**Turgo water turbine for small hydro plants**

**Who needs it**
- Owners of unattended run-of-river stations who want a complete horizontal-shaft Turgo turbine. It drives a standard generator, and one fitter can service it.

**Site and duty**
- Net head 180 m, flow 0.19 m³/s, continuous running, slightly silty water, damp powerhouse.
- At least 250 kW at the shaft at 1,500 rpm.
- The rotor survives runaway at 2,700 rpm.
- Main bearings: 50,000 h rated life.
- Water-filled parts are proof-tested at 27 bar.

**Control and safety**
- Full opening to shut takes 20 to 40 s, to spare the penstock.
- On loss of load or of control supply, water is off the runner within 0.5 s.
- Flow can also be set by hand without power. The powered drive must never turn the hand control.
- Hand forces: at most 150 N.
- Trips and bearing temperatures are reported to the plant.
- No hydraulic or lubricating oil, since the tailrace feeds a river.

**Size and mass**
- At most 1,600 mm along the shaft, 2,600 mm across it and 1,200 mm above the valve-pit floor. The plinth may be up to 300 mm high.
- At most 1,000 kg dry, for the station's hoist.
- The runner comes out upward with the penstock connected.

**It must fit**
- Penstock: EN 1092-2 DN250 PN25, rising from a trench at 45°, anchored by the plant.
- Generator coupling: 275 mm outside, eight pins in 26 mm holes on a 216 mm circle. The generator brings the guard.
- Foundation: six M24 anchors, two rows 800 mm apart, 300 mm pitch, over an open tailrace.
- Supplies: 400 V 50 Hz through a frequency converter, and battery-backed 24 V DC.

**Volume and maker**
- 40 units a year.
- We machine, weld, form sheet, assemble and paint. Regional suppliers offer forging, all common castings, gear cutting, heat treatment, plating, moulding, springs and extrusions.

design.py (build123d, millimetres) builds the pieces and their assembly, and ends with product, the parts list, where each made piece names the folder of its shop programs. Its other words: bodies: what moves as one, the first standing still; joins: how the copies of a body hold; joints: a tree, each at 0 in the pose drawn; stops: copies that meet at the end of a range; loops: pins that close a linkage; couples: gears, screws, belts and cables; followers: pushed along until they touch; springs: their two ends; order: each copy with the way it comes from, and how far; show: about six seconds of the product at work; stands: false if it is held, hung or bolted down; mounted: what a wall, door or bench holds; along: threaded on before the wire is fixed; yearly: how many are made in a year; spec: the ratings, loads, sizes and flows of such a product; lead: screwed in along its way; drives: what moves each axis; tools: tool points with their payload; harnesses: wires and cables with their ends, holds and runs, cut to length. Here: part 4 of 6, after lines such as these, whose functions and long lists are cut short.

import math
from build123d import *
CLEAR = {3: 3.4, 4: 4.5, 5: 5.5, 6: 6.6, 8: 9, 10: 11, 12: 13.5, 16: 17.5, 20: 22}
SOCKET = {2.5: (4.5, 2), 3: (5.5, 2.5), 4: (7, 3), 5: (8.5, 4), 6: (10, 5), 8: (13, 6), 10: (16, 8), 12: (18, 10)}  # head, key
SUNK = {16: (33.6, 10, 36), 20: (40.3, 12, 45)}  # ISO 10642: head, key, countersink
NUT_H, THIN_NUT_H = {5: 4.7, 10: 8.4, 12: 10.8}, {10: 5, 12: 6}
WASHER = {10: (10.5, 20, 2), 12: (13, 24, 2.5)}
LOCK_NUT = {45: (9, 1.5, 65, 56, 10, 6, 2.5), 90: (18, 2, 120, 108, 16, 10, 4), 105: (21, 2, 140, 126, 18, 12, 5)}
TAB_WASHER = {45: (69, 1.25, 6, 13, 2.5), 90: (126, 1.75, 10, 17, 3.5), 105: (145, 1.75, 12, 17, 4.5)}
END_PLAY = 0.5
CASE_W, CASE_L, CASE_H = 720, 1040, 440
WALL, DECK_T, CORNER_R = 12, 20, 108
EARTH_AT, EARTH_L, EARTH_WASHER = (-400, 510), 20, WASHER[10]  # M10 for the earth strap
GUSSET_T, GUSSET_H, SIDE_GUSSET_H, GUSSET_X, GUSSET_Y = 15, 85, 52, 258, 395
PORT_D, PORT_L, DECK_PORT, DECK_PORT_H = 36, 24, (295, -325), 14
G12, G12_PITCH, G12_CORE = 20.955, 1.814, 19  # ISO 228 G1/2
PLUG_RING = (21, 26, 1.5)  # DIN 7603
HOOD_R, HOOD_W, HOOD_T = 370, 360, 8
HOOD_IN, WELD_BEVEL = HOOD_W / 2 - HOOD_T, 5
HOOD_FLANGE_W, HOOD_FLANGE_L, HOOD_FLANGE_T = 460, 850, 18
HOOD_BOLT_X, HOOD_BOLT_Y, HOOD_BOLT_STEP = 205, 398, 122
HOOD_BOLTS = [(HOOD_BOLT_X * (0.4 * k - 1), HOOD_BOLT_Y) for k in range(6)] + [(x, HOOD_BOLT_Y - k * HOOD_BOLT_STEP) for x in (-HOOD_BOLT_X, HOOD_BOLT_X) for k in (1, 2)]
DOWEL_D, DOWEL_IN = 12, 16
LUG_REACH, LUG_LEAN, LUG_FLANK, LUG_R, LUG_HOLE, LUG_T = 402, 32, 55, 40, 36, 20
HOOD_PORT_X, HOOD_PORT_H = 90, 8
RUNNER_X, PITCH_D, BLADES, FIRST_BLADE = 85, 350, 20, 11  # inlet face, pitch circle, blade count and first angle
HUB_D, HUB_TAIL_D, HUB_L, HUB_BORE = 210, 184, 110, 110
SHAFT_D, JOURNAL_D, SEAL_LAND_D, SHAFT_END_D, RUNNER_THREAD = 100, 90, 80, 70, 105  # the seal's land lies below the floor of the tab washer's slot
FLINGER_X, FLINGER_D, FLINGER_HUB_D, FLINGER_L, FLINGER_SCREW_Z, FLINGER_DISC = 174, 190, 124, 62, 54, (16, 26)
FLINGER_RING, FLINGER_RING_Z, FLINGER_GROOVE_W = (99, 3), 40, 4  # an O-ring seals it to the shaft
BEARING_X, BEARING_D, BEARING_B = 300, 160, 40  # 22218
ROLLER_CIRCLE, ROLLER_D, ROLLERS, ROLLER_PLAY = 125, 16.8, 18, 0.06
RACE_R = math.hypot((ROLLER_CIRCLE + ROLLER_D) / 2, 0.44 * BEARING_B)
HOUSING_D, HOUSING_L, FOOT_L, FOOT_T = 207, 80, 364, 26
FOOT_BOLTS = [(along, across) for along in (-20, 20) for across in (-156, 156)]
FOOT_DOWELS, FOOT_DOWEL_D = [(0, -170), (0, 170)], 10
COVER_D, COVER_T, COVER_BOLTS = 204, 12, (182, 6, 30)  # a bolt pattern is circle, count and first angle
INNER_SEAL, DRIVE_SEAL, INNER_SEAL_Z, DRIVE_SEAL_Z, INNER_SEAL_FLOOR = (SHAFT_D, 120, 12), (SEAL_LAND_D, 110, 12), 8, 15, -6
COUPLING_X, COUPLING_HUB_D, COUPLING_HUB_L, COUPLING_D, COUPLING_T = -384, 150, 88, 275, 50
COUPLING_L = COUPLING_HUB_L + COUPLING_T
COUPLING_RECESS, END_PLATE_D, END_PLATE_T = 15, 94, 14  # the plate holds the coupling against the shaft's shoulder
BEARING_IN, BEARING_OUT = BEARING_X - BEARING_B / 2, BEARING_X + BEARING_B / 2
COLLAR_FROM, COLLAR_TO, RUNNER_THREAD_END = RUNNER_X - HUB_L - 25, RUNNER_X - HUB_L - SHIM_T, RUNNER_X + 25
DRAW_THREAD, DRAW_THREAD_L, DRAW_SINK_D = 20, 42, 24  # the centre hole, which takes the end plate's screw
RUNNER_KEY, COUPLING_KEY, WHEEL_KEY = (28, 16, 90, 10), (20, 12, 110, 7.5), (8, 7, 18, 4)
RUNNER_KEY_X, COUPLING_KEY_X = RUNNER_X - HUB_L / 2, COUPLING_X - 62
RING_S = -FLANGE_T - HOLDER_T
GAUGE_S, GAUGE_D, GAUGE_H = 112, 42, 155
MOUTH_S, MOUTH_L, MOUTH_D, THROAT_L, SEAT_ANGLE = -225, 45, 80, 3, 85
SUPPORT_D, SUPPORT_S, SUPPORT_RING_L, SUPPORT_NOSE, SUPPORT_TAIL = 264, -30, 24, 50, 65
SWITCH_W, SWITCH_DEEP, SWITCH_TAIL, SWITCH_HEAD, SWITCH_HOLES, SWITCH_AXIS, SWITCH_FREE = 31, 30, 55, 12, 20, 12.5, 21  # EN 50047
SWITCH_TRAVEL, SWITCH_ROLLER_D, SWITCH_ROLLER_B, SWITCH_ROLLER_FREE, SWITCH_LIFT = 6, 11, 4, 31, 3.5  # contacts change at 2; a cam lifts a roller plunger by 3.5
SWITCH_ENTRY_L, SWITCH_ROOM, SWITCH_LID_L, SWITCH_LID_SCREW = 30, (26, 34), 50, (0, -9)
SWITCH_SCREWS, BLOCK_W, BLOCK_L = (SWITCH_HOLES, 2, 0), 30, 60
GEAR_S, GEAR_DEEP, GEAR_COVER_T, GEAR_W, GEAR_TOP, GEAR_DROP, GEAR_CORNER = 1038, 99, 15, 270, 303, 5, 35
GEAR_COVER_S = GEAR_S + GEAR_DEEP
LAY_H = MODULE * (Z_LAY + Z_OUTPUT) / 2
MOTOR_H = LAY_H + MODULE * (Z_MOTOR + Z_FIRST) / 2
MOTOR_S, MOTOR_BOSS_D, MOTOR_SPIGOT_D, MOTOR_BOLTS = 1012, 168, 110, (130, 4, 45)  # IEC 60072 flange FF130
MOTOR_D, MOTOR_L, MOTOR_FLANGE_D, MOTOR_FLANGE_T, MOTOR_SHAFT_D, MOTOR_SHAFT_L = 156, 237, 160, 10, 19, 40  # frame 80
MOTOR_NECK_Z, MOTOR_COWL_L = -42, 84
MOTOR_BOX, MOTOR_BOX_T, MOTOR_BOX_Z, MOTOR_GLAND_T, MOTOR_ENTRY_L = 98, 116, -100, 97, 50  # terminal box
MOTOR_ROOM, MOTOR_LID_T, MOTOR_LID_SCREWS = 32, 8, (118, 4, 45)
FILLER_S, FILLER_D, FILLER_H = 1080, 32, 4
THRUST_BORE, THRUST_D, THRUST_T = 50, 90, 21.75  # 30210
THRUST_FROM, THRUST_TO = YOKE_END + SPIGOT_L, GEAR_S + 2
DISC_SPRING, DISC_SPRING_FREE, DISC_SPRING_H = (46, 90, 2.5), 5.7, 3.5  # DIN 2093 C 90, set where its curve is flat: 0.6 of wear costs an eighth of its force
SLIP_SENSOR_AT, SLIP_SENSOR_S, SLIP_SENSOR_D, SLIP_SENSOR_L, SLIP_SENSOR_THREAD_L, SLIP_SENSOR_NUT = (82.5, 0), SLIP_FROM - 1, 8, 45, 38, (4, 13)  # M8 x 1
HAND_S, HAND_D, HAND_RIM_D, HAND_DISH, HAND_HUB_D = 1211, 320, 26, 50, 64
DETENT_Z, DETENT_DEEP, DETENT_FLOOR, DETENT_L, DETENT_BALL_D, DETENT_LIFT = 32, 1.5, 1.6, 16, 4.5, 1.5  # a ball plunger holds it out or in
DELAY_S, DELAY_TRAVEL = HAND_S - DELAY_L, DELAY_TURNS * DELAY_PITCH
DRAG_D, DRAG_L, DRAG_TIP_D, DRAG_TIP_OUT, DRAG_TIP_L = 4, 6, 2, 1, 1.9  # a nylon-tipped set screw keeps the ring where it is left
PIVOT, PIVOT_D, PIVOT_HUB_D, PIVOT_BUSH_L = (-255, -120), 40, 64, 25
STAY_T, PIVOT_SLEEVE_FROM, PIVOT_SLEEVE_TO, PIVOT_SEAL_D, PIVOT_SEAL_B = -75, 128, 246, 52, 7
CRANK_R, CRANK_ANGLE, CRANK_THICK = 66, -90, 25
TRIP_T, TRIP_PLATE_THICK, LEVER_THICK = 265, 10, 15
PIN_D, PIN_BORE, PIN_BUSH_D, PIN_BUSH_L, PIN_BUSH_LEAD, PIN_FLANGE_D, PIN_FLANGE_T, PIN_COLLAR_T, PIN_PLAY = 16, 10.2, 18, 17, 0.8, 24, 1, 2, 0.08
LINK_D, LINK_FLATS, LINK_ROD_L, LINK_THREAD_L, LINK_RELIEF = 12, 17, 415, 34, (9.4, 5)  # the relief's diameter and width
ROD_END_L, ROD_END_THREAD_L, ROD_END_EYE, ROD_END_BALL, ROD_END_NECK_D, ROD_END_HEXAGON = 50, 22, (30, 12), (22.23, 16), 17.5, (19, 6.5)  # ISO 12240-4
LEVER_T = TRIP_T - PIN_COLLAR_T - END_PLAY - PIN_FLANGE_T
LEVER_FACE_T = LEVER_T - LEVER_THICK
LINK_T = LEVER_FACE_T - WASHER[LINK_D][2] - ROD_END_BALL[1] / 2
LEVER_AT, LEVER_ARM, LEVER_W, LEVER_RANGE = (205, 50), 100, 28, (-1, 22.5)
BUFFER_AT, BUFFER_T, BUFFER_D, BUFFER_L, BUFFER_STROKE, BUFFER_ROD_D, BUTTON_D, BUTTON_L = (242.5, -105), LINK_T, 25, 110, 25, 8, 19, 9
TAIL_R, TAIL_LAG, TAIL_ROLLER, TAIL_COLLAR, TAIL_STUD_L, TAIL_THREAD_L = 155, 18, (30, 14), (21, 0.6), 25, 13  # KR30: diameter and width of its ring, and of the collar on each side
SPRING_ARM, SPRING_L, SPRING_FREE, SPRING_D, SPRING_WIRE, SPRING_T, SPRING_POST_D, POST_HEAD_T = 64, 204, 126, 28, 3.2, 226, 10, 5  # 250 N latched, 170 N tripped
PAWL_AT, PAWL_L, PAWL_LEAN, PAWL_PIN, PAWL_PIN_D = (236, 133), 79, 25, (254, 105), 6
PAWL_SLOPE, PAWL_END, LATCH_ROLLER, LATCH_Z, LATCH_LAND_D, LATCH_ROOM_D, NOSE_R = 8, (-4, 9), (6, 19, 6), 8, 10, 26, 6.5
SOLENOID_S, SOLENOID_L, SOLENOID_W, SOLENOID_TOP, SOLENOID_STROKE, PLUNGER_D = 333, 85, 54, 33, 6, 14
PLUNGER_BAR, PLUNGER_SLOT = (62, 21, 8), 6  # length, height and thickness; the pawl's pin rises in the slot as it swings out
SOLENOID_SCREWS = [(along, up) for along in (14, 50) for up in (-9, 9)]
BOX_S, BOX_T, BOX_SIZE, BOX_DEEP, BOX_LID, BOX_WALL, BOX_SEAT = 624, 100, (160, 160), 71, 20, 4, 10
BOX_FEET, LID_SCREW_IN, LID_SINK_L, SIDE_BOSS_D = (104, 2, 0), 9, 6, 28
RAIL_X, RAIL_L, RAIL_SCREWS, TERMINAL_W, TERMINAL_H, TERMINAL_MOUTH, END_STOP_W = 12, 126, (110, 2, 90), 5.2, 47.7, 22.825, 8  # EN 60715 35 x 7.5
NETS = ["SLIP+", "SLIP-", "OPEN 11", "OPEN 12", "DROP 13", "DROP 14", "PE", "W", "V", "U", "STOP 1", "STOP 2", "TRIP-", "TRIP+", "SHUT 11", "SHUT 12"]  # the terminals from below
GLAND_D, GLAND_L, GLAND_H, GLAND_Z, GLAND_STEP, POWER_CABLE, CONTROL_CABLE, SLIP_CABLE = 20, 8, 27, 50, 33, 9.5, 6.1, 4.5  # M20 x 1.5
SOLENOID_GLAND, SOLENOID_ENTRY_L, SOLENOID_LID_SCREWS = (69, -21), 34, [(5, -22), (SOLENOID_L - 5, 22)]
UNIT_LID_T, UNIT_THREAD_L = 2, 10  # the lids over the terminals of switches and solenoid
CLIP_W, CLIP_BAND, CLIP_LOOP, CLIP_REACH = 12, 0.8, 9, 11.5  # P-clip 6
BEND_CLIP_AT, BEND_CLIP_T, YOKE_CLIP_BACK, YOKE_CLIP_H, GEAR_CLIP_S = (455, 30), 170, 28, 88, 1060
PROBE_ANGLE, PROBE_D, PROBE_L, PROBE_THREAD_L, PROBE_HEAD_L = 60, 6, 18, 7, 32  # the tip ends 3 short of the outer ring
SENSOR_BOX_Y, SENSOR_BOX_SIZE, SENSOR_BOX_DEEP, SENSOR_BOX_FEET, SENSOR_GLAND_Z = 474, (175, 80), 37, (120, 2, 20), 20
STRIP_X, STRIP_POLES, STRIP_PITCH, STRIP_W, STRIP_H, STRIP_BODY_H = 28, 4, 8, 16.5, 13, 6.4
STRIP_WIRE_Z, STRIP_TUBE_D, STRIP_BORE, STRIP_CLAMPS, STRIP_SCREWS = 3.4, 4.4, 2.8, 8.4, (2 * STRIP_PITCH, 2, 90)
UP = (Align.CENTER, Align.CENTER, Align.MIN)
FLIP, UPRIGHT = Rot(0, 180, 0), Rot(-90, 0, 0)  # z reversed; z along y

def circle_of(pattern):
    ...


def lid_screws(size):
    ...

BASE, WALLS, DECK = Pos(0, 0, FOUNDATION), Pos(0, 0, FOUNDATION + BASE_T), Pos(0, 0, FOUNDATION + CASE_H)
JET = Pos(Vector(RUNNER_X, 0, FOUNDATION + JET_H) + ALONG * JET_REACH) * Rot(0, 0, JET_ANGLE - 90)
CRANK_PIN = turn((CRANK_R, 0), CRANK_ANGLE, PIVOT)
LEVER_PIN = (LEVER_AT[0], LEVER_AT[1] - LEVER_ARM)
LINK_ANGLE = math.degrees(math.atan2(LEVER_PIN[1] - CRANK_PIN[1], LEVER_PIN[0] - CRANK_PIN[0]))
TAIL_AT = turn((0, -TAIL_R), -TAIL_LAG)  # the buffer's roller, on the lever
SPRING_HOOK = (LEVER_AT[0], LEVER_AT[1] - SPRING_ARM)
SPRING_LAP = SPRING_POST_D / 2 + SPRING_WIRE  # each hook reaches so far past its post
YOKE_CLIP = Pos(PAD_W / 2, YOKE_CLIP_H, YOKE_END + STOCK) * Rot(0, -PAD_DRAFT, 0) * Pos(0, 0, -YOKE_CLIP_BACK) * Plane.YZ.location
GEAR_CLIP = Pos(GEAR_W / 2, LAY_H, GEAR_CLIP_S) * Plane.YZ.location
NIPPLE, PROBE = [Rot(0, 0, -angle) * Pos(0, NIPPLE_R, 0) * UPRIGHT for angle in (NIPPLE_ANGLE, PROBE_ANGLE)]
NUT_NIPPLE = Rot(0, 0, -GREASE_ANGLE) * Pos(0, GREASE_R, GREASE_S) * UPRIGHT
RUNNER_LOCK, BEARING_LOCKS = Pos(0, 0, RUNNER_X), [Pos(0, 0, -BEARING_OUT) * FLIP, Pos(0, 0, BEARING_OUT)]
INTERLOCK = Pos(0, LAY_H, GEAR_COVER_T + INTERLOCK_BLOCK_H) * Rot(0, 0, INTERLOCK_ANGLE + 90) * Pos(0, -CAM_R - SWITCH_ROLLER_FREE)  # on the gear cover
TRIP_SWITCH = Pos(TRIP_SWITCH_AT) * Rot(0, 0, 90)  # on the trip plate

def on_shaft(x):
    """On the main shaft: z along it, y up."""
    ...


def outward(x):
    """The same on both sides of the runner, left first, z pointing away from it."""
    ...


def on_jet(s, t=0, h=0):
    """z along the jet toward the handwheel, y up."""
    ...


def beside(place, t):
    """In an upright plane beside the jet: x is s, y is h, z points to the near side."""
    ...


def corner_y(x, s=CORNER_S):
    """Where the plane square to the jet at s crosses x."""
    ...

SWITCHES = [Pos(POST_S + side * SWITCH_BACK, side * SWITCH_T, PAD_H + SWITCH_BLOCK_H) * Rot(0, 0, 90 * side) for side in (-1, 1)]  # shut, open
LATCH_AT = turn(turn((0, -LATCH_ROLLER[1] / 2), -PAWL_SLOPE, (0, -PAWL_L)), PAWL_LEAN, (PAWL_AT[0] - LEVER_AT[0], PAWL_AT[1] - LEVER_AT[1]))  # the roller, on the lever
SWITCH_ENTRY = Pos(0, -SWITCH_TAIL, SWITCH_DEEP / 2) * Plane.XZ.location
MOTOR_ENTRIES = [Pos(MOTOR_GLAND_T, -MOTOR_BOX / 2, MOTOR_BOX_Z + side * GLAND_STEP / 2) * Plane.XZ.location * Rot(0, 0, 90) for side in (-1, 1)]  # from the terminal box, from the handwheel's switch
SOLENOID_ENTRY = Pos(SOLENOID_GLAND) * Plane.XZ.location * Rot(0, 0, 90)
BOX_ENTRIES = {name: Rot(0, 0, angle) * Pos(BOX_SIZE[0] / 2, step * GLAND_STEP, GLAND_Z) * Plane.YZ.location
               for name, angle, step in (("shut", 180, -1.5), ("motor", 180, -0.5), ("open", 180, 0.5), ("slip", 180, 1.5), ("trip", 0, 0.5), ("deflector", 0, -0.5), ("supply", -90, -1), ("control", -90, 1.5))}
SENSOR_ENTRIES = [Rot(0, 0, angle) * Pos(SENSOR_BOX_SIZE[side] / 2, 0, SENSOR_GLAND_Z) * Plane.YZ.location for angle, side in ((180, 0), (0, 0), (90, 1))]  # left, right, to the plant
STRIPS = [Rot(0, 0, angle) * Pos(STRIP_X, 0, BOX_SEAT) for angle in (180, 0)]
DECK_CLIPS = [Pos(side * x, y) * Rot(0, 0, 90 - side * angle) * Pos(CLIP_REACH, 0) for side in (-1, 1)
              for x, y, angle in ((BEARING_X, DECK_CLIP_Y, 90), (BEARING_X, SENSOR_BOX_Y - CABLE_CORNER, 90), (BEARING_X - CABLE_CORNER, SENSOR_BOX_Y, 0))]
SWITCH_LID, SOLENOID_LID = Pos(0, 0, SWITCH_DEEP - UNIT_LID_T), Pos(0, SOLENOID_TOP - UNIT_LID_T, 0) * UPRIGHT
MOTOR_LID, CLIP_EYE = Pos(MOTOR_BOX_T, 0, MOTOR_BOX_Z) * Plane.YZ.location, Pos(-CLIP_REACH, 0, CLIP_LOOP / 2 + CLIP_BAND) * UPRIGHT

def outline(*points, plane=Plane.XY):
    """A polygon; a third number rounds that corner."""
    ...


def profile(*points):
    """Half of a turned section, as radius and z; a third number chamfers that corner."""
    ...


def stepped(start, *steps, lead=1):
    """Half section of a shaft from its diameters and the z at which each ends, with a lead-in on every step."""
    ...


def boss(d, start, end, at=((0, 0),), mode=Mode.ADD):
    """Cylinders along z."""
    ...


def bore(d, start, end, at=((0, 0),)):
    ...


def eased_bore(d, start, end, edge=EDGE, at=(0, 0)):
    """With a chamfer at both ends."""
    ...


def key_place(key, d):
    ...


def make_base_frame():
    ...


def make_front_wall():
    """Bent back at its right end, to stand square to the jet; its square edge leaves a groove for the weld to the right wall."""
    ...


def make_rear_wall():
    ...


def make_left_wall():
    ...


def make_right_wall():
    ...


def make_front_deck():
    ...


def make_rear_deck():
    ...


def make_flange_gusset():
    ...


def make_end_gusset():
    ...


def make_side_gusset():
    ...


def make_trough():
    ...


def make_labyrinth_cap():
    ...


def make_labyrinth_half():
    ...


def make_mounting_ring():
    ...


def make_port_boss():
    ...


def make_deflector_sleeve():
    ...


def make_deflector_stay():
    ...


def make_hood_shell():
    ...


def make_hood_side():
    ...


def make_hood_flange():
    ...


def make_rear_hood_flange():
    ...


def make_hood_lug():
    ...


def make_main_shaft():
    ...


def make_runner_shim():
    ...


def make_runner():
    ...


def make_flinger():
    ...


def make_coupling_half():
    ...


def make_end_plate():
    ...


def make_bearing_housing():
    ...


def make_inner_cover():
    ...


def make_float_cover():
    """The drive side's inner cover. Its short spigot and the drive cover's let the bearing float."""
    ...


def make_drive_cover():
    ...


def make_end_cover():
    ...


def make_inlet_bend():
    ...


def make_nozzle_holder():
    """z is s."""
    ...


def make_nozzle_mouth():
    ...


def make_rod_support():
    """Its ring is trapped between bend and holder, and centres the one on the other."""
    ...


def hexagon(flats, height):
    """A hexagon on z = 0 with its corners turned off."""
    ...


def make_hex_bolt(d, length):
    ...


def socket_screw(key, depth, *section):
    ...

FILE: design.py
def make_cap_screw(d, length):
    head, key = SOCKET[d]
    return socket_screw(key, 0.55 * d, (head / 2, d, d / 10), (head / 2, 0), (d / 2, 0), (d / 2, -length, 0.5))


def make_sunk_screw(d, length):
    head, key, _ = SUNK[d]
    return socket_screw(key, key / 2, (head / 2, 0), (d / 2, (d - head) / 2), (d / 2, -length, d / 10))


def make_set_screw(d, length):
    return socket_screw(d / 2, 0.55 * d, (d / 2, 0), (d / 2, -length, 0.6))


def make_screw_plug():
    return socket_screw(10, 7.5, (13, 4, 0.5), (13, 0), (G12 / 2, 0), (G12 / 2, -14, 1.2))


def make_lock_nut(d):
    """It stands on its tab washer, which lies on z = 0."""
    (_, _, outer, face, height, slot, deep), z = LOCK_NUT[d], TAB_WASHER[d][1]
    with BuildPart() as nut:
        revolve(profile((d / 2, z), (face / 2, z), (outer / 2, z + (outer - face) / 2 * math.tan(math.pi / 6)), (outer / 2, z + height, 0.5), (d / 2, z + height)), Axis.Z)
        with PolarLocations(outer / 2, 4):
            Box(2 * deep, slot, z + height, align=UP, mode=Mode.SUBTRACT)
    return nut.part


def make_tab_washer(d):
    """Its tongue lies toward +y; the tab over it is bent into a slot of the nut."""
    (_, _, nut, face, _, _, deep), (outer, t, width, tabs, tongue) = LOCK_NUT[d], TAB_WASHER[d]
    root, floor, rise = face / 2, nut / 2 - deep + 0.2, (outer - face) / 2 * math.tan(math.radians(25))
    leaning = [(root, 0), (outer / 2, rise), (outer / 2, rise + t), (root + 0.2, t)]
    bent = [(floor + t, 0, t), (floor + t, outer / 2 - root), (floor, outer / 2 - root), (floor, t)]
    with BuildPart() as washer:
        add(make_ring(d + 0.2, face, t))
        for k in range(tabs):
            start, tab = (root - 1, leaning) if k else (d / 2 - tongue, bent)
            extrude(outline((start, 0), *tab, (start, t), plane=Plane.YZ.rotated((0, 0, 360 * k / tabs))), width / 2 - 0.1, both=True)
    return washer.part


def make_disc_spring():
    """Drawn as set."""
    inner, outer, t = DISC_SPRING
    with BuildPart() as spring:
        revolve(profile((outer / 2 - 0.5, 0), (outer / 2, 0), (outer / 2, t), (inner / 2 + 0.5, DISC_SPRING_H), (inner / 2, DISC_SPRING_H), (inner / 2, DISC_SPRING_H - t)), Axis.Z)
    return spring.part


def make_ring(inner, outer, height):
    with BuildPart() as ring:
        boss(outer, 0, height)
        bore(inner, 0, height)
    return ring.part


def make_pin(d, length):
    with BuildPart() as pin:
        revolve(stepped(0, (d, length), lead=d / 10), Axis.Z)
    return pin.part

def make_grooved_pin(d, length):
    """ISO 8740: the edges of its three grooves bite in the hole."""
    with BuildPart() as pin:
        add(make_pin(d, length))
        bore(d / 10, 0, length, circle_of((d, 3, 30)))
    return pin.part


def make_stud():
    with BuildPart() as stud:
        revolve(stepped(-60, (12, 0), lead=0.6), Axis.Z)
    return stud.part


def make_key(key):
    with BuildPart() as bar:
        with BuildSketch():
            SlotOverall(key[2], key[0], rotation=90)
        extrude(amount=key[1])
    return bar.part


def make_o_ring(ring):
    with BuildPart() as seal:
        Torus((ring[0] + ring[1]) / 2, ring[1] / 2)
    return seal.part


def make_shaft_seal(d, outer, w, dust_lip=False):
    """The air side lies on z = 0."""
    r, room = d / 2, (outer - d) / 2
    case = [(0.93, 0), (1, 0.1), (1, 0.9), (0.93, 1), (0.76, 1), (0.72, 0.95), (0.72, 0.28)]
    lip = [(0.3, 0.28), (0.25, 0.42), (0.4, 0.6), (0.36, 0.88), (0.3, 0.95), (0.23, 0.95), (0, 0.72), (0.205, 0.28), *([(0, 0.04), (0.04, 0)] if dust_lip else [(0.22, 0)])]
    with BuildPart() as seal:
        revolve(profile(*[(r + a * room, b * w) for a, b in case], *[(r + a * w, b * w) for a, b in lip]), Axis.Z)
    return seal.part


def make_grease_nipple():
    with BuildPart() as nipple:
        with BuildSketch():
            RegularPolygon(5.5, 6, major_radius=False, rotation=30)
        extrude(amount=3)
        revolve(profile((0, -5.5), (5, -5.5, 0.6), (5, 0), (3, 0), (3, 3), (2.45, 4.4), (2.45, 5.8), (3.25, 6.8), (3.25, 7.9), (1.6, 10.5), (0, 10.5)), Axis.Z)
        bore(2, 10, 10.5)
        with Locations((0, 0, 9.6)):
            Sphere(0.9)  # the ball that closes it
        bore(2.5, -5.5, 3)
    return nipple.part


def make_main_bearing_outer():
    with BuildPart() as ring:
        revolve(stepped(0, (BEARING_D, BEARING_B), lead=2), Axis.Z)
        with Locations((0, 0, BEARING_B / 2)):
            Sphere(RACE_R + ROLLER_PLAY / 2, mode=Mode.SUBTRACT)
            Torus(BEARING_D / 2, 0.04 * BEARING_B, mode=Mode.SUBTRACT)  # grease groove
    return ring.part


def make_main_bearing_inner():
    with BuildPart() as ring:
        for start in (0.09, 0.55):
            boss(ROLLER_D, start * BEARING_B, (start + 0.36) * BEARING_B, circle_of((ROLLER_CIRCLE, ROLLERS, 0)))
        boss(ROLLER_CIRCLE + 0.3 * ROLLER_D, 0.43 * BEARING_B, 0.57 * BEARING_B)  # cage
        boss(ROLLER_CIRCLE - 0.8 * ROLLER_D, 0, BEARING_B)
        bore(JOURNAL_D, 0, BEARING_B)
        chamfer([e for e in ring.edges().filter_by(GeomType.CIRCLE) if abs(e.radius - JOURNAL_D / 2) < 0.01], 1.5)
    return ring.part


def make_thrust_bearing_cup():
    with BuildPart() as cup:
        revolve(profile((36.75, 0), (THRUST_D / 2, 0, 1), (THRUST_D / 2, 17), (41.6, 17)), Axis.Z)
    return cup.part


def make_thrust_bearing_cone():
    with BuildPart() as cone:
        revolve(profile((THRUST_BORE / 2, 1.75), (30, 1.75), (30, 4.4), (32.4, 18), (35, 18), (35, THRUST_T), (THRUST_BORE / 2, THRUST_T, 1)), Axis.Z)
        with PolarLocations(35, 20):
            with Locations(Pos(0, 0, 11.15) * Rot(0, 14.1, 0)):
                Cone(4.47, 4.91, 13.6)
    return cone.part


def make_ball_bearing_inner(size):
    d, outer, width = size
    with BuildPart() as ring:
        boss(d + 0.32 * (outer - d), 0, width)
        eased_bore(d, 0, width, 0.3)
    return ring.part


def make_ball_bearing_outer(size):
    d, outer, width = size
    with BuildPart() as ring:
        revolve(stepped(0, (outer, width), lead=0.3), Axis.Z)
        bore(d + 0.32 * (outer - d) + 0.1, 0, width)
    return ring.part


def make_motor_housing():
    back = MOTOR_COWL_L - MOTOR_L
    with BuildPart() as housing:
        with BuildSketch(Plane.XY.offset(MOTOR_NECK_Z)):
            Circle(0.44 * MOTOR_D)
            with PolarLocations(0.45 * MOTOR_D, 36):
                Rectangle(0.1 * MOTOR_D - 0.2, 2.8)  # fins
        extrude(amount=back - MOTOR_NECK_Z)
        boss(0.96 * MOTOR_D, MOTOR_NECK_Z - 19, MOTOR_NECK_Z)  # end shield
        boss(104, MOTOR_NECK_Z, 0)
        boss(MOTOR_FLANGE_D, -MOTOR_FLANGE_T, 0)
        boss(MOTOR_SPIGOT_D, 0, 3.5)
        bore(10, -MOTOR_FLANGE_T, 0, circle_of(MOTOR_BOLTS))
        with BuildSketch(Plane(MOTOR_LID)):  # terminal box
            RectangleRounded(MOTOR_BOX, MOTOR_BOX, 6)
        extrude(amount=0.3 * MOTOR_D - MOTOR_BOX_T)
        with BuildSketch(Plane(MOTOR_LID)):
            RectangleRounded(MOTOR_BOX - 2 * GLAND_L, MOTOR_BOX - 2 * GLAND_L, 12)
        extrude(amount=-MOTOR_ROOM, mode=Mode.SUBTRACT)
        with Locations(MOTOR_LID * Pos(MOTOR_ENTRY_L - MOTOR_BOX / 2, 0, -MOTOR_ROOM)):
            Box(28, 80, 20, align=(Align.MIN, Align.CENTER, Align.MIN))  # terminal board
        with Locations(MOTOR_LID):
            bore(4, -UNIT_THREAD_L, 0, circle_of(MOTOR_LID_SCREWS))
        with Locations(*MOTOR_ENTRIES):
            bore(GLAND_D, -GLAND_L, 0)
        bore(MOTOR_SHAFT_D + 0.2, back, 3.5)
    return housing.part


def make_motor_lid():
    with BuildPart() as lid:
        with BuildSketch():
            RectangleRounded(MOTOR_BOX + 4, MOTOR_BOX + 4, 8)
        extrude(amount=MOTOR_LID_T)
        fillet(lid.edges().group_by(Axis.Z)[-1], 3)
        with BuildSketch():
            RectangleRounded(MOTOR_BOX - 2 * GLAND_L, MOTOR_BOX - 2 * GLAND_L, 12)
        extrude(amount=MOTOR_LID_T - 3, mode=Mode.SUBTRACT)
        bore(CLEAR[4], 0, MOTOR_LID_T, circle_of(MOTOR_LID_SCREWS))
    return lid.part


def make_motor_cowl():
    with BuildPart() as cowl:
        revolve(outline((0, -MOTOR_L), (MOTOR_D / 2, -MOTOR_L, 22), (MOTOR_D / 2, MOTOR_COWL_L - MOTOR_L), (MOTOR_D / 2 - 3, MOTOR_COWL_L - MOTOR_L), (MOTOR_D / 2 - 3, 3 - MOTOR_L, 19), (0, 3 - MOTOR_L), plane=Plane.XZ), Axis.Z)
        with BuildSketch(Plane.XY.offset(-MOTOR_L)):  # air grille
            for radius in range(52, 15, -9):
                Circle(radius + 3)
                Circle(radius - 3, mode=Mode.SUBTRACT)
            with PolarLocations(0, 3):
                Rectangle(MOTOR_D, 6, mode=Mode.SUBTRACT)
        extrude(amount=4, mode=Mode.SUBTRACT)
    return cowl.part


def make_motor_shaft():
    with BuildPart() as shaft:
        revolve(stepped(16 - MOTOR_L, (30, 44 - MOTOR_L), (MOTOR_SHAFT_D, MOTOR_SHAFT_L)), Axis.Z)
        with Locations((0, 9, MOTOR_SHAFT_L / 2)):
            Box(6, 6, 30)  # key
        with Locations((0, 0, 31 - MOTOR_L)):
            with PolarLocations(34, 7):
                Box(44, 3, 24)  # fan
    return shaft.part


def switch_outline():
    with BuildSketch() as shape:
        with Locations((0, -SWITCH_TAIL)):
            RectangleRounded(SWITCH_W, SWITCH_TAIL + SWITCH_HEAD, 2, align=(Align.CENTER, Align.MIN))
    return shape.sketch


def make_limit_switch():
    ahead = (Align.CENTER, Align.MIN, Align.MIN)
    with BuildPart() as body:
        extrude(switch_outline(), SWITCH_DEEP)
        with Locations(SWITCH_LID * Pos(0, -SWITCH_TAIL)):
            Box(SWITCH_W, SWITCH_LID_L, UNIT_LID_T, align=ahead, mode=Mode.SUBTRACT)
        with Locations((0, GLAND_L - SWITCH_TAIL, 3)):
            Box(*SWITCH_ROOM, SWITCH_DEEP, align=ahead, mode=Mode.SUBTRACT)
        with Locations((0, SWITCH_ENTRY_L - SWITCH_TAIL, 0)):
            Box(SWITCH_W, 10, 20, align=ahead)  # contact block
        bore(4.3, 0, SWITCH_DEEP, circle_of(SWITCH_SCREWS))
        with Locations(SWITCH_LID):
            bore(3, -UNIT_THREAD_L, 0, [SWITCH_LID_SCREW])
        with Locations(SWITCH_ENTRY):
            bore(GLAND_D, -GLAND_L, 0)
        with Locations(UPRIGHT):
            bore(8.2, SWITCH_HEAD - 15, SWITCH_HEAD, [(0, -SWITCH_AXIS)])
    return body.part


def make_switch_lid():
    with BuildPart() as lid:
        extrude(switch_outline(), UNIT_LID_T)
        split(bisect_by=Plane.XZ.offset(SWITCH_TAIL - SWITCH_LID_L))
        bore(CLEAR[3], 0, UNIT_LID_T, [SWITCH_LID_SCREW])
    return lid.part


def make_switch_plunger():
    with BuildPart() as plunger:
        with Locations(UPRIGHT):
            boss(8, SWITCH_HEAD - 8, SWITCH_FREE, [(0, -SWITCH_AXIS)])
    return plunger.part


def make_roller_plunger():
    """About its axis; a switch's head can be turned by quarters."""
    with BuildPart() as plunger:
        with Locations(UPRIGHT):
            boss(8, SWITCH_HEAD - 8, SWITCH_ROLLER_FREE - 0.6 * SWITCH_ROLLER_D)
        boss(SWITCH_ROLLER_D, -SWITCH_ROLLER_B / 2, SWITCH_ROLLER_B / 2, [(0, SWITCH_ROLLER_FREE - SWITCH_ROLLER_D / 2)])
    return plunger.part


def make_detent():
    r = DETENT_BALL_D / 2
    lip = 0.12 * r
    mouth = math.sqrt(r * r - (r - DETENT_LIFT - lip) ** 2) + 0.02
    with BuildPart() as body:
        boss(8, -DETENT_L, 0)
        chamfer(body.edges().filter_by(GeomType.CIRCLE), 0.64)
        bore(2 * mouth, -lip, 0)  # rolled in, keeps the ball
        bore(DETENT_BALL_D + 0.1, -lip - 0.6 * DETENT_L, -lip)  # room for the spring
        with Locations((0, 0, -DETENT_L)):
            Box(16, 1.2, 3, mode=Mode.SUBTRACT)
    return body.part


def make_detent_ball():
    with BuildPart() as ball:
        with Locations((0, 0, DETENT_LIFT - DETENT_BALL_D / 2)):
            Sphere(DETENT_BALL_D / 2)
    return ball.part


def make_drag_screw():
    """Its nylon tip ends on z = 0."""
    with BuildPart() as screw:
        add(Pos(0, 0, DRAG_L) * make_set_screw(DRAG_D, DRAG_L - DRAG_TIP_OUT))
        bore(DRAG_TIP_D, 0, DRAG_TIP_L)
    return screw.part


def make_solenoid():
    """x runs along the plunger from the front face; it is screwed on by its -z side."""
    (room, floor), top = SOLENOID_GLAND, SOLENOID_TOP - UNIT_LID_T
    with BuildPart() as case:
        extrude(outline((0, floor, 3), (SOLENOID_L, floor, 3), (SOLENOID_L, top), (0, top)), SOLENOID_W / 2, both=True)
        with Locations((room, floor + GLAND_L)):
            Box(26, SOLENOID_W, 36, align=(Align.CENTER, Align.MIN, Align.CENTER), mode=Mode.SUBTRACT)
        with Locations((room + 4, floor + SOLENOID_ENTRY_L)):
            Box(20, 10, 20, align=(Align.MAX, Align.MIN, Align.CENTER))  # terminals
        with Locations(Plane.YZ):
            bore(PLUNGER_D + 0.2, 0, 45 + SOLENOID_STROKE)
        bore(5, -SOLENOID_W / 2, 12 - SOLENOID_W / 2, SOLENOID_SCREWS)
        with Locations(SOLENOID_LID):
            bore(3, -UNIT_THREAD_L, 0, SOLENOID_LID_SCREWS)
        with Locations(SOLENOID_ENTRY):
            bore(GLAND_D, -GLAND_L, 0)
    return case.part


def make_solenoid_lid():
    with BuildPart() as lid:
        Box(SOLENOID_L, SOLENOID_W, UNIT_LID_T, align=(Align.MIN, Align.CENTER, Align.MIN))
        extrude(outline((6, UNIT_LID_T), (SOLENOID_L - 10, UNIT_LID_T), (SOLENOID_L - 20, 12, 8), (12, 12, 8), plane=Plane.XZ), SOLENOID_W / 2 - 8, both=True)
        extrude(outline((8, 0), (SOLENOID_L - 11, 0), (SOLENOID_L - 21, 10, 6), (14, 10, 6), plane=Plane.XZ), SOLENOID_W / 2 - 10, both=True, mode=Mode.SUBTRACT)
        bore(CLEAR[3], 0, UNIT_LID_T, SOLENOID_LID_SCREWS)
    return lid.part


def make_solenoid_plunger():
    """Drawn pushed out, as when the coil is live; it ends in a flat bar."""
    eye, (length, height, thick) = PAWL_PIN[0] - SOLENOID_S, PLUNGER_BAR
    with BuildPart() as plunger:
        with BuildSketch():
            with Locations((eye, PLUNGER_SLOT / 2 - END_PLAY)):
                with Locations((length / 2 - 9, 0)):
                    RectangleRounded(length, height, 2)
                SlotCenterToCenter(PLUNGER_SLOT, PAWL_PIN_D + 0.1, rotation=90, mode=Mode.SUBTRACT)
        extrude(amount=thick / 2, both=True)
        with Locations(Plane.YZ):
            boss(PLUNGER_D, eye + length - 12, 45)
    return plunger.part


def make_pivot_bush():
    """Its flange seats on z = 0."""
    with BuildPart() as sleeve:
        with Locations((0, 0, PIN_FLANGE_T - PIN_BUSH_L)):
            Cylinder(PIN_BUSH_D / 2, PIN_BUSH_L, align=(Align.CENTER, Align.CENTER, Align.MIN))
        chamfer(sleeve.edges().filter_by(GeomType.CIRCLE).sort_by(Axis.Z)[0], PIN_BUSH_LEAD, PIN_BUSH_LEAD * math.tan(math.radians(30)), reference=sleeve.faces().filter_by(GeomType.CYLINDER)[0])
        Cylinder(PIN_FLANGE_D / 2, PIN_FLANGE_T, align=(Align.CENTER, Align.CENTER, Align.MIN))
        Cylinder(PIN_D / 2, 3 * PIN_BUSH_L, mode=Mode.SUBTRACT)
        rims = sleeve.edges().filter_by(GeomType.CIRCLE)
        chamfer(rims.group_by(Axis.Z)[-1].sort_by(SortBy.RADIUS)[0], 0.3 * PIN_FLANGE_T)
        fillet(rims.group_by(Axis.Z)[-1].sort_by(SortBy.RADIUS)[-1], 0.2 * PIN_FLANGE_T)
    return sleeve.part


def make_rod_end():
    """About its ball, whose bore runs along y; the shank points to -z."""
    (eye, width), (flats, length) = ROD_END_EYE, ROD_END_HEXAGON
    with BuildPart() as body:
        with Locations(UPRIGHT):
            Cylinder(eye / 2, width)
        fillet(body.edges().filter_by(GeomType.CIRCLE), 1.8)
        boss(ROD_END_NECK_D, -ROD_END_L, 2 - eye / 2)
        with BuildSketch(Plane.XY.offset(-ROD_END_L)):
            RegularPolygon(flats / 2, 6, major_radius=False)
        extrude(amount=length)
        bore(LINK_D, -ROD_END_L, ROD_END_THREAD_L - ROD_END_L)
        Sphere(ROD_END_BALL[0] / 2 + 0.03, mode=Mode.SUBTRACT)
    return body.part


def make_rod_end_ball():
    d, width = ROD_END_BALL
    with BuildPart() as ball:
        with BuildSketch():
            Circle(d / 2)
            with Locations((LINK_D / 2, 0)):
                Rectangle(d, width, align=(Align.MIN, Align.CENTER), mode=Mode.INTERSECT)
        revolve(axis=Axis.Y)
    return ball.part


def make_tail_stud():
    """Its inner collar seats on z = 0; the needles go with it."""
    (collar, side), width = TAIL_COLLAR, TAIL_ROLLER[1]
    top, race = width + 2 * side, collar / 2 - 2
    return socket_screw(6, 5, (collar / 2, top, 0.3), (collar / 2, top - 2), (race, top - 2), (race, 2), (collar / 2, 2), (collar / 2, 0), (LINK_D / 2, 0), (LINK_D / 2, -TAIL_STUD_L, 0.6))


def make_tail_roller():
    (collar, side), (d, width) = TAIL_COLLAR, TAIL_ROLLER
    with BuildPart() as ring:
        revolve(stepped(side, (d, side + width), lead=0.6), Axis.Z)
        bore(collar - 3.94, 0, 2 * width)
        for face in (0, width + 2 * side):
            bore(collar + 0.2, face - 2.1, face + 2.1)
    return ring.part


def make_buffer():
    """Threaded all along; z runs back from its front face."""
    with BuildPart() as body:
        revolve(stepped(0, (BUFFER_D, BUFFER_L)), Axis.Z)
        bore(BUFFER_ROD_D + 0.1, 0, 2 * BUFFER_STROKE)
        with Locations((0, BUFFER_D / 2, BUFFER_L), (0, -BUFFER_D / 2, BUFFER_L)):
            Box(BUFFER_D, 2, 12, mode=Mode.SUBTRACT)  # for a spanner
    return body.part


def make_buffer_plunger():
    with BuildPart() as plunger:
        revolve(stepped(-BUFFER_STROKE - BUTTON_L, (BUTTON_D, -BUFFER_STROKE), (BUFFER_ROD_D, BUFFER_STROKE), lead=0.5), Axis.Z)
    return plunger.part


def enclosure(size, depth, screw_d, entries=()):
    """Half of a die-cast box, open toward +z, with a pillar in each corner."""
    with BuildPart() as half:
        with BuildSketch():
            RectangleRounded(*size, 8)
        extrude(amount=depth)
        fillet(half.edges().group_by(Axis.Z)[0], 2)
        with BuildSketch(Plane.XY.offset(BOX_WALL)):
            Rectangle(size[0] - 2 * BOX_WALL, size[1] - 2 * BOX_WALL)
            with GridLocations(*size, 2, 2):
                RectangleRounded(32, 32, 6, mode=Mode.SUBTRACT)
        extrude(amount=depth, mode=Mode.SUBTRACT)
        bore(screw_d, depth - BOX_LID, depth, lid_screws(size))
        for place in entries:
            with Locations(place):
                boss(GLAND_D + 8, -GLAND_L, -BOX_WALL)
                bore(GLAND_D, -GLAND_L, 0)
    return half.part


def make_terminal_box():
    with BuildPart() as box:
        add(enclosure(BOX_SIZE, BOX_DEEP, 5, BOX_ENTRIES.values()))
        bore(CLEAR[6], 0, BOX_WALL, circle_of(BOX_FEET))
        with Locations((RAIL_X, 0)):
            boss(14, BOX_WALL, BOX_SEAT, circle_of(RAIL_SCREWS))
            bore(4, 2, BOX_SEAT, circle_of(RAIL_SCREWS))
    return box.part


def make_sensor_box():
    with BuildPart() as box:
        add(enclosure(SENSOR_BOX_SIZE, SENSOR_BOX_DEEP, 5, SENSOR_ENTRIES))
        bore(CLEAR[5], 0, BOX_WALL, circle_of(SENSOR_BOX_FEET))
        with Locations(*STRIPS):
            boss(12, BOX_WALL - BOX_SEAT, 0, circle_of(STRIP_SCREWS))
            bore(2.5, 2 - BOX_SEAT, 0, circle_of(STRIP_SCREWS))
    return box.part


def make_box_lid(size):
    with BuildPart() as lid:
        add(enclosure(size, BOX_LID, CLEAR[5]))
        bore(10, 0, LID_SINK_L, lid_screws(size))
    return lid.part


def make_terminal_strip():
    """The wires run along x; two screws stand over each pole."""
    with BuildPart() as strip:
        Box(5, STRIP_POLES * STRIP_PITCH - 3, 2.5, align=UP)
        with GridLocations(1, STRIP_PITCH, 1, STRIP_POLES):
            Box(STRIP_W, STRIP_PITCH - 1, STRIP_BODY_H, align=UP)
        with GridLocations(STRIP_CLAMPS, STRIP_PITCH, 2, STRIP_POLES):
            boss(6, STRIP_BODY_H, STRIP_H)
            bore(3, STRIP_WIRE_Z, STRIP_H)
            bore(4.5, STRIP_BODY_H, STRIP_H)
        with Locations(Pos(0, 0, STRIP_WIRE_Z) * Plane.YZ.location), GridLocations(STRIP_PITCH, 1, STRIP_POLES, 1):
            bore(STRIP_TUBE_D, -STRIP_W / 2, STRIP_W / 2)
        bore(2.7, 0, STRIP_BODY_H, circle_of(STRIP_SCREWS))
    return strip.part


def make_strip_contact():
    """One pole's brass tube with its two clamp screws, about the wire."""
    top = STRIP_H - STRIP_WIRE_Z - 1.5
    with BuildPart() as contact:
        with GridLocations(STRIP_CLAMPS, 1, 2, 1):
            boss(2.5, 0, top)
            boss(4, top - 1.8, top)
            with Locations((0, 0, top)):
                Box(4, 0.8, 1.8, mode=Mode.SUBTRACT)
        with Locations(Plane.YZ):
            boss(STRIP_TUBE_D, 2 - STRIP_W / 2, STRIP_W / 2 - 2)
            bore(STRIP_BORE, -STRIP_W / 2, STRIP_W / 2)
    return contact.part


def make_bearing_thermometer():
    """Its hexagon seats on z = 0; the cable leaves the sleeve above."""
    with BuildPart() as probe:
        revolve(stepped(-PROBE_L, (PROBE_D, -PROBE_THREAD_L), (10, 0), (9, PROBE_HEAD_L), lead=0.6), Axis.Z)
        add(hexagon(14, 8))
    return probe.part


def make_slip_sensor():
    """z runs back from its face to its cable."""
    with BuildPart() as sensor:
        revolve(stepped(0, (SLIP_SENSOR_D, SLIP_SENSOR_THREAD_L), (6.6, SLIP_SENSOR_L), lead=0.5), Axis.Z)
    return sensor.part


def make_rail():
    half = [(13.5, 0), (13.5, 6.5), (17.5, 6.5), (17.5, 7.5), (12.5, 7.5), (12.5, 1)]
    with BuildPart() as rail:
        extrude(outline(*half, *[(-x, z) for x, z in half[::-1]], plane=Plane.XZ), RAIL_L / 2, both=True)
        bore(CLEAR[4], 0, 1, circle_of(RAIL_SCREWS))
    return rail.part


def rail_device(width, *half):
    """What clips on a 35 rail whose face is at z = 5.5."""
    half = [(17.6, 5.5), (17.6, 4.3), (16, 4.3), (16, 0), *half]
    with BuildPart() as device:
        extrude(outline(*half, *[(-y, z) for y, z in half[::-1]], plane=Plane.YZ), width / 2, both=True)
    return device.part


def make_terminal():
    side, nose = TERMINAL_H / 2, 0.35 * TERMINAL_H
    with BuildPart() as terminal:
        add(rail_device(TERMINAL_W, (side, 0), (side, 37), (nose, 37), (nose, 47.5)))
        with Locations((0, -side, TERMINAL_MOUTH), (0, side, TERMINAL_MOUTH)):
            Box(TERMINAL_W / 2, 16, 8, mode=Mode.SUBTRACT)
    return terminal.part


def make_end_stop():
    return rail_device(END_STOP_W, (22, 0), (22, 16), (12, 34))


def make_gland(cable):
    """Drawn tightened on its cable."""
    with BuildPart() as gland:
        add(hexagon(25, 6.5))
        add(Pos(0, 0, 7.5) * hexagon(25, 10))
        revolve(outline((0, -GLAND_L), (GLAND_D / 2, -GLAND_L), (GLAND_D / 2, 9), (11.5, 9), (11.5, GLAND_H, 6), (0, GLAND_H), plane=Plane.XZ), Axis.Z)
        bore(14, -GLAND_L, GLAND_H - 10)
        bore(cable, 0, GLAND_H)
    return gland.part


def make_cable_clip():
    """Drawn closed; its screw stands on the origin."""
    with BuildPart() as band:
        extrude(outline((-CLIP_REACH, -CLIP_W / 2), (6, -CLIP_W / 2, 4.8), (6, CLIP_W / 2, 4.8), (-CLIP_REACH, CLIP_W / 2)), 2 * CLIP_BAND)
        with Locations(CLIP_EYE):
            boss(CLIP_LOOP + 2 * CLIP_BAND, -CLIP_W / 2, CLIP_W / 2)
            bore(CLIP_LOOP, -CLIP_W / 2, CLIP_W / 2)
        bore(5.3, 0, 2 * CLIP_BAND)
    return band.part


def make_clip_liner():
    return make_ring(CONTROL_CABLE, CLIP_LOOP, CLIP_W + 2)


def make_blanking_plug():
    return socket_screw(8, 5, (12, 3, 0.5), (12, 0), (GLAND_D / 2, 0), (GLAND_D / 2, -GLAND_L, 0.7))


# ---------------------------------------------------------------- assembly

def fit(piece, places):
    return [place * piece for place in places]


def around(place, points):
    return [place * Pos(p) for p in points]


def sunk(d):
    """Where a countersunk screw's head lies, below the face."""
    head, _, sink = SUNK[d]
    return Pos(0, 0, (head - sink) / 2)


ENDS = [Rot(0, 0, 180), Rot(0, 0, 0)]  # front, rear
HOUSINGS = [on_shaft(-BEARING_X), on_shaft(BEARING_X)]
INNER_FACES, OUTER_FACES = [p * FLIP for p in outward(BEARING_X - HOUSING_L / 2)], outward(BEARING_X + HOUSING_L / 2)
END_PLATE = on_shaft(COUPLING_X - COUPLING_L + COUPLING_RECESS) * FLIP
PORTS = [DECK * Pos(*DECK_PORT, DECK_PORT_H), DECK * Pos(HOOD_PORT_X, 0, HOOD_R + HOOD_PORT_H)]
PLUGS = [*PORTS, JET * Pos(GAUGE_S, 0, GAUGE_H), JET * Pos(FILLER_S, 0, GEAR_TOP + FILLER_H)]
THRUSTS = [on_jet(THRUST_FROM), on_jet(THRUST_TO) * FLIP]
SLIP_SENSOR = on_jet(SLIP_SENSOR_S, *SLIP_SENSOR_AT) * FLIP
HANDWHEEL, DELAY_RING = on_jet(HAND_S, h=LAY_H), on_jet(DELAY_S, h=LAY_H)
ROLLER_SWITCHES = [on_jet(GEAR_COVER_S) * INTERLOCK, beside((0, 0), TRIP_T) * TRIP_SWITCH]
ALL_SWITCHES = dict(zip(("shut", "open", "hand", "deflector"), [*[JET * place for place in SWITCHES], *ROLLER_SWITCHES]))
CRANK = beside(PIVOT, LEVER_FACE_T) * Rot(0, 0, CRANK_ANGLE)
LEVER = beside(LEVER_AT, LEVER_T)
LATCH, TAIL = LEVER * Pos(*LATCH_AT, LATCH_Z), LEVER * Pos(*TAIL_AT, LEVER_THICK + WASHER[LINK_D][2])
PIVOTS = [beside(p, TRIP_T) for p in (LEVER_AT, PAWL_AT)]
ROD_ENDS = [beside(p, LINK_T) * Rot(0, 0, LINK_ANGLE + away) * Plane.YZ.location for p, away in ((CRANK_PIN, 180), (LEVER_PIN, 0))]  # right-hand, left-hand
LINK_NUTS = [end * Pos(0, 0, -ROD_END_L - THIN_NUT_H[LINK_D]) for end in ROD_ENDS]
SPRING = on_jet(SPRING_HOOK[0] - SPRING_LAP, SPRING_T, SPRING_HOOK[1]) * Rot(0, 0, 90)
BUFFER = on_jet(BUFFER_AT[0], BUFFER_T, BUFFER_AT[1])
SOLENOID = beside((SOLENOID_S, PAWL_PIN[1]), TRIP_T - SOLENOID_W / 2)
BOX = beside((BOX_S, 0), BOX_T) * FLIP
RAIL = BOX * Pos(RAIL_X, 0, BOX_SEAT)
TERMINALS = {net: RAIL * Pos(0, (k - (len(NETS) - 1) / 2) * TERMINAL_W, 2) * Rot(0, 0, 90) for k, net in enumerate(NETS)}
UNIT_ENTRIES = {**{name: place * SWITCH_ENTRY for name, place in ALL_SWITCHES.items()}, "trip": SOLENOID * SOLENOID_ENTRY, "motor": on_jet(MOTOR_S, h=MOTOR_H) * MOTOR_ENTRIES[0]}
FAR_ENTRIES = {**{name: BOX * place for name, place in BOX_ENTRIES.items()}, "hand": on_jet(MOTOR_S, h=MOTOR_H) * MOTOR_ENTRIES[1]}
CLIPS = {"open": on_jet(0) * YOKE_CLIP, "trip": beside(BEND_CLIP_AT, BEND_CLIP_T) * FLIP * Rot(0, 0, 90), "hand": on_jet(0) * GEAR_CLIP}
ALL_CLIPS = [*CLIPS.values(), *[DECK * clip for clip in DECK_CLIPS]]
PROBES, SENSOR_BOX = [housing * PROBE for housing in HOUSINGS], DECK * Pos(0, SENSOR_BOX_Y)
LID, SENSOR_LID = BOX * Pos(0, 0, BOX_DEEP + BOX_LID), SENSOR_BOX * Pos(0, 0, SENSOR_BOX_DEEP + BOX_LID)
POLES = [SENSOR_BOX * strip * Pos(0, (k - (STRIP_POLES - 1) / 2) * STRIP_PITCH, STRIP_WIRE_Z) for strip in STRIPS for k in range(STRIP_POLES)]

if __name__ == "__main__":
    assembly = Compound(children=[
        BASE * make_base_frame(),  # Base frame-1
        WALLS * make_front_wall(),  # Front wall-1
        WALLS * Pos(-CASE_W / 2, CASE_L / 2) * Plane.XZ.location * make_rear_wall(),  # Rear wall-1
        WALLS * Pos(-CASE_W / 2, 0) * Plane.YZ.location * make_left_wall(),  # Left wall-1
        WALLS * Pos(CASE_W / 2 - WALL, 0) * Plane.YZ.location * make_right_wall(),  # Right wall-1
        DECK * Pos(0, 0, -DECK_T) * make_front_deck(),  # Front deck-1
        DECK * Pos(0, 0, -DECK_T) * make_rear_deck(),  # Rear deck-1
        *fit(make_end_gusset(), [WALLS * end * Pos(x, CASE_L / 2) * Plane.YZ.location for end in ENDS for x in (-GUSSET_X, GUSSET_X)][1:]),  # End gusset
        WALLS * Pos(GUSSET_X, corner_y(GUSSET_X - GUSSET_T / 2)) * ENDS[0] * Plane.YZ.location * make_flange_gusset(),  # Flange gusset-1
        *fit(make_side_gusset(), [WALLS * end * Pos(CASE_W / 2, y) * Plane.XZ.location for end in ENDS for y in (-GUSSET_Y, GUSSET_Y)]),  # Side gusset
        *fit(make_trough(), [p * Rot(0, 0, 180) for p in outward(HOOD_IN)]),  # Trough
        *fit(make_labyrinth_half(), [p * Rot(0, 0, 180) for p in outward(HOOD_IN)]),  # Labyrinth half
        on_jet(RING_S) * make_mounting_ring(),  # Mounting ring-1
        *fit(make_port_boss(), PORTS),  # Port boss
        *fit(make_ring(*PLUG_RING), PLUGS),  # Plug ring
        *fit(make_screw_plug(), [p * Pos(0, 0, PLUG_RING[2]) for p in PLUGS]),  # Screw plug
        beside(PIVOT, PIVOT_SLEEVE_TO) * make_deflector_sleeve(),  # Deflector sleeve-1

        beside(PIVOT, STAY_T) * make_deflector_stay(),  # Deflector stay-1
        *fit(make_ring(*EARTH_WASHER), [WALLS * Pos(*EARTH_AT, k * EARTH_WASHER[2]) for k in range(2)]),  # Earth washer
        WALLS * Pos(*EARTH_AT, 2 * EARTH_WASHER[2]) * make_hex_bolt(10, 20),  # Earth bolt-1

        on_shaft(0) * make_hood_shell(),  # Hood shell-1
        *fit(make_hood_side(), outward(HOOD_IN)),  # Hood side
        *fit(make_labyrinth_cap(), outward(HOOD_IN)),  # Labyrinth cap
        DECK * ENDS[0] * make_hood_flange(),  # Hood flange-1
        DECK * ENDS[1] * make_rear_hood_flange(),  # Rear hood flange-1
        *fit(make_hood_lug(), [on_shaft(0) * Rot(0, 0, side * LUG_LEAN) for side in (1, -1)]),  # Hood lug
        *fit(make_hex_bolt(12, 35), [DECK * end * Pos(x, y, HOOD_FLANGE_T) for end in ENDS for x, y in HOOD_BOLTS]),  # Hood bolt
        *fit(make_pin(DOWEL_D, 40), [DECK * end * Pos(0, HOOD_BOLT_Y, -DOWEL_IN) for end in ENDS]),  # Hood dowel

        on_shaft(0) * make_main_shaft(),  # Main shaft-1
        on_shaft(COLLAR_TO) * make_runner_shim(),  # Runner shim-1
        on_shaft(RUNNER_X) * make_runner(),  # Runner-1
        on_shaft(RUNNER_KEY_X) * key_place(RUNNER_KEY, HUB_BORE) * make_key(RUNNER_KEY),  # Runner key-1
        on_shaft(0) * RUNNER_LOCK * make_tab_washer(RUNNER_THREAD),  # Runner tab washer-1
        on_shaft(0) * RUNNER_LOCK * make_lock_nut(RUNNER_THREAD),  # Runner nut-1
        *fit(make_flinger(), outward(FLINGER_X)),  # Flinger
        *fit(make_o_ring(FLINGER_RING), outward(FLINGER_X + FLINGER_RING_Z)),  # Flinger O-ring
        *fit(make_set_screw(8, 12), [p * Pos(0, FLINGER_HUB_D / 2, FLINGER_SCREW_Z) * UPRIGHT for p in outward(FLINGER_X)]),  # Flinger screw
        on_shaft(COUPLING_X) * FLIP * make_coupling_half(),  # Coupling half-1
        on_shaft(COUPLING_KEY_X) * key_place(COUPLING_KEY, SHAFT_END_D) * make_key(COUPLING_KEY),  # Coupling key-1
        END_PLATE * make_end_plate(),  # End plate-1
        END_PLATE * Pos(0, 0, END_PLATE_T) * sunk(DRAW_THREAD) * make_sunk_screw(DRAW_THREAD, 45),  # End plate screw-1
        *fit(make_bearing_housing(), HOUSINGS),  # Bearing housing
        *fit(make_main_bearing_outer(), outward(BEARING_IN)),  # Main bearing outer ring
        *fit(make_main_bearing_inner(), outward(BEARING_IN)),  # Main bearing inner ring
        *fit(make_tab_washer(JOURNAL_D), [on_shaft(0) * p for p in BEARING_LOCKS]),  # Bearing tab washer
        *fit(make_lock_nut(JOURNAL_D), [on_shaft(0) * p for p in BEARING_LOCKS]),  # Bearing nut
        INNER_FACES[0] * make_float_cover(),  # Float cover-1
        INNER_FACES[1] * make_inner_cover(),  # Inner cover-1
        OUTER_FACES[0] * make_drive_cover(),  # Drive cover-1
        OUTER_FACES[1] * make_end_cover(),  # End cover-1
        *fit(make_shaft_seal(*INNER_SEAL, dust_lip=True), [p * Pos(0, 0, INNER_SEAL_Z) * FLIP for p in INNER_FACES]),  # Inner seal
        OUTER_FACES[0] * Pos(0, 0, DRIVE_SEAL_Z) * FLIP * make_shaft_seal(*DRIVE_SEAL),  # Drive seal-1
        *fit(make_hex_bolt(10, 30), [p * Pos(x, y, COVER_T) for p in INNER_FACES + OUTER_FACES for x, y in circle_of(COVER_BOLTS)]),  # Cover bolt
        *fit(make_hex_bolt(16, 45), [DECK * Pos(at + x, y, FOOT_T) for at in (-BEARING_X, BEARING_X) for x, y in FOOT_BOLTS]),  # Foot bolt
        *fit(make_pin(FOOT_DOWEL_D, 45), [DECK * Pos(at + x, y, -DOWEL_IN) for at in (-BEARING_X, BEARING_X) for x, y in FOOT_DOWELS]),  # Foot dowel
        *fit(make_grease_nipple(), [*[p * NIPPLE for p in HOUSINGS], on_jet(0) * NUT_NIPPLE]),  # Grease nipple

        JET * make_inlet_bend(),  # Inlet bend-1
        on_jet(0) * make_nozzle_holder(),  # Nozzle holder-1
        on_jet(MOUTH_S) * make_nozzle_mouth(),  # Nozzle mouth-1
        on_jet(SUPPORT_S) * make_rod_support(),  # Rod support-1
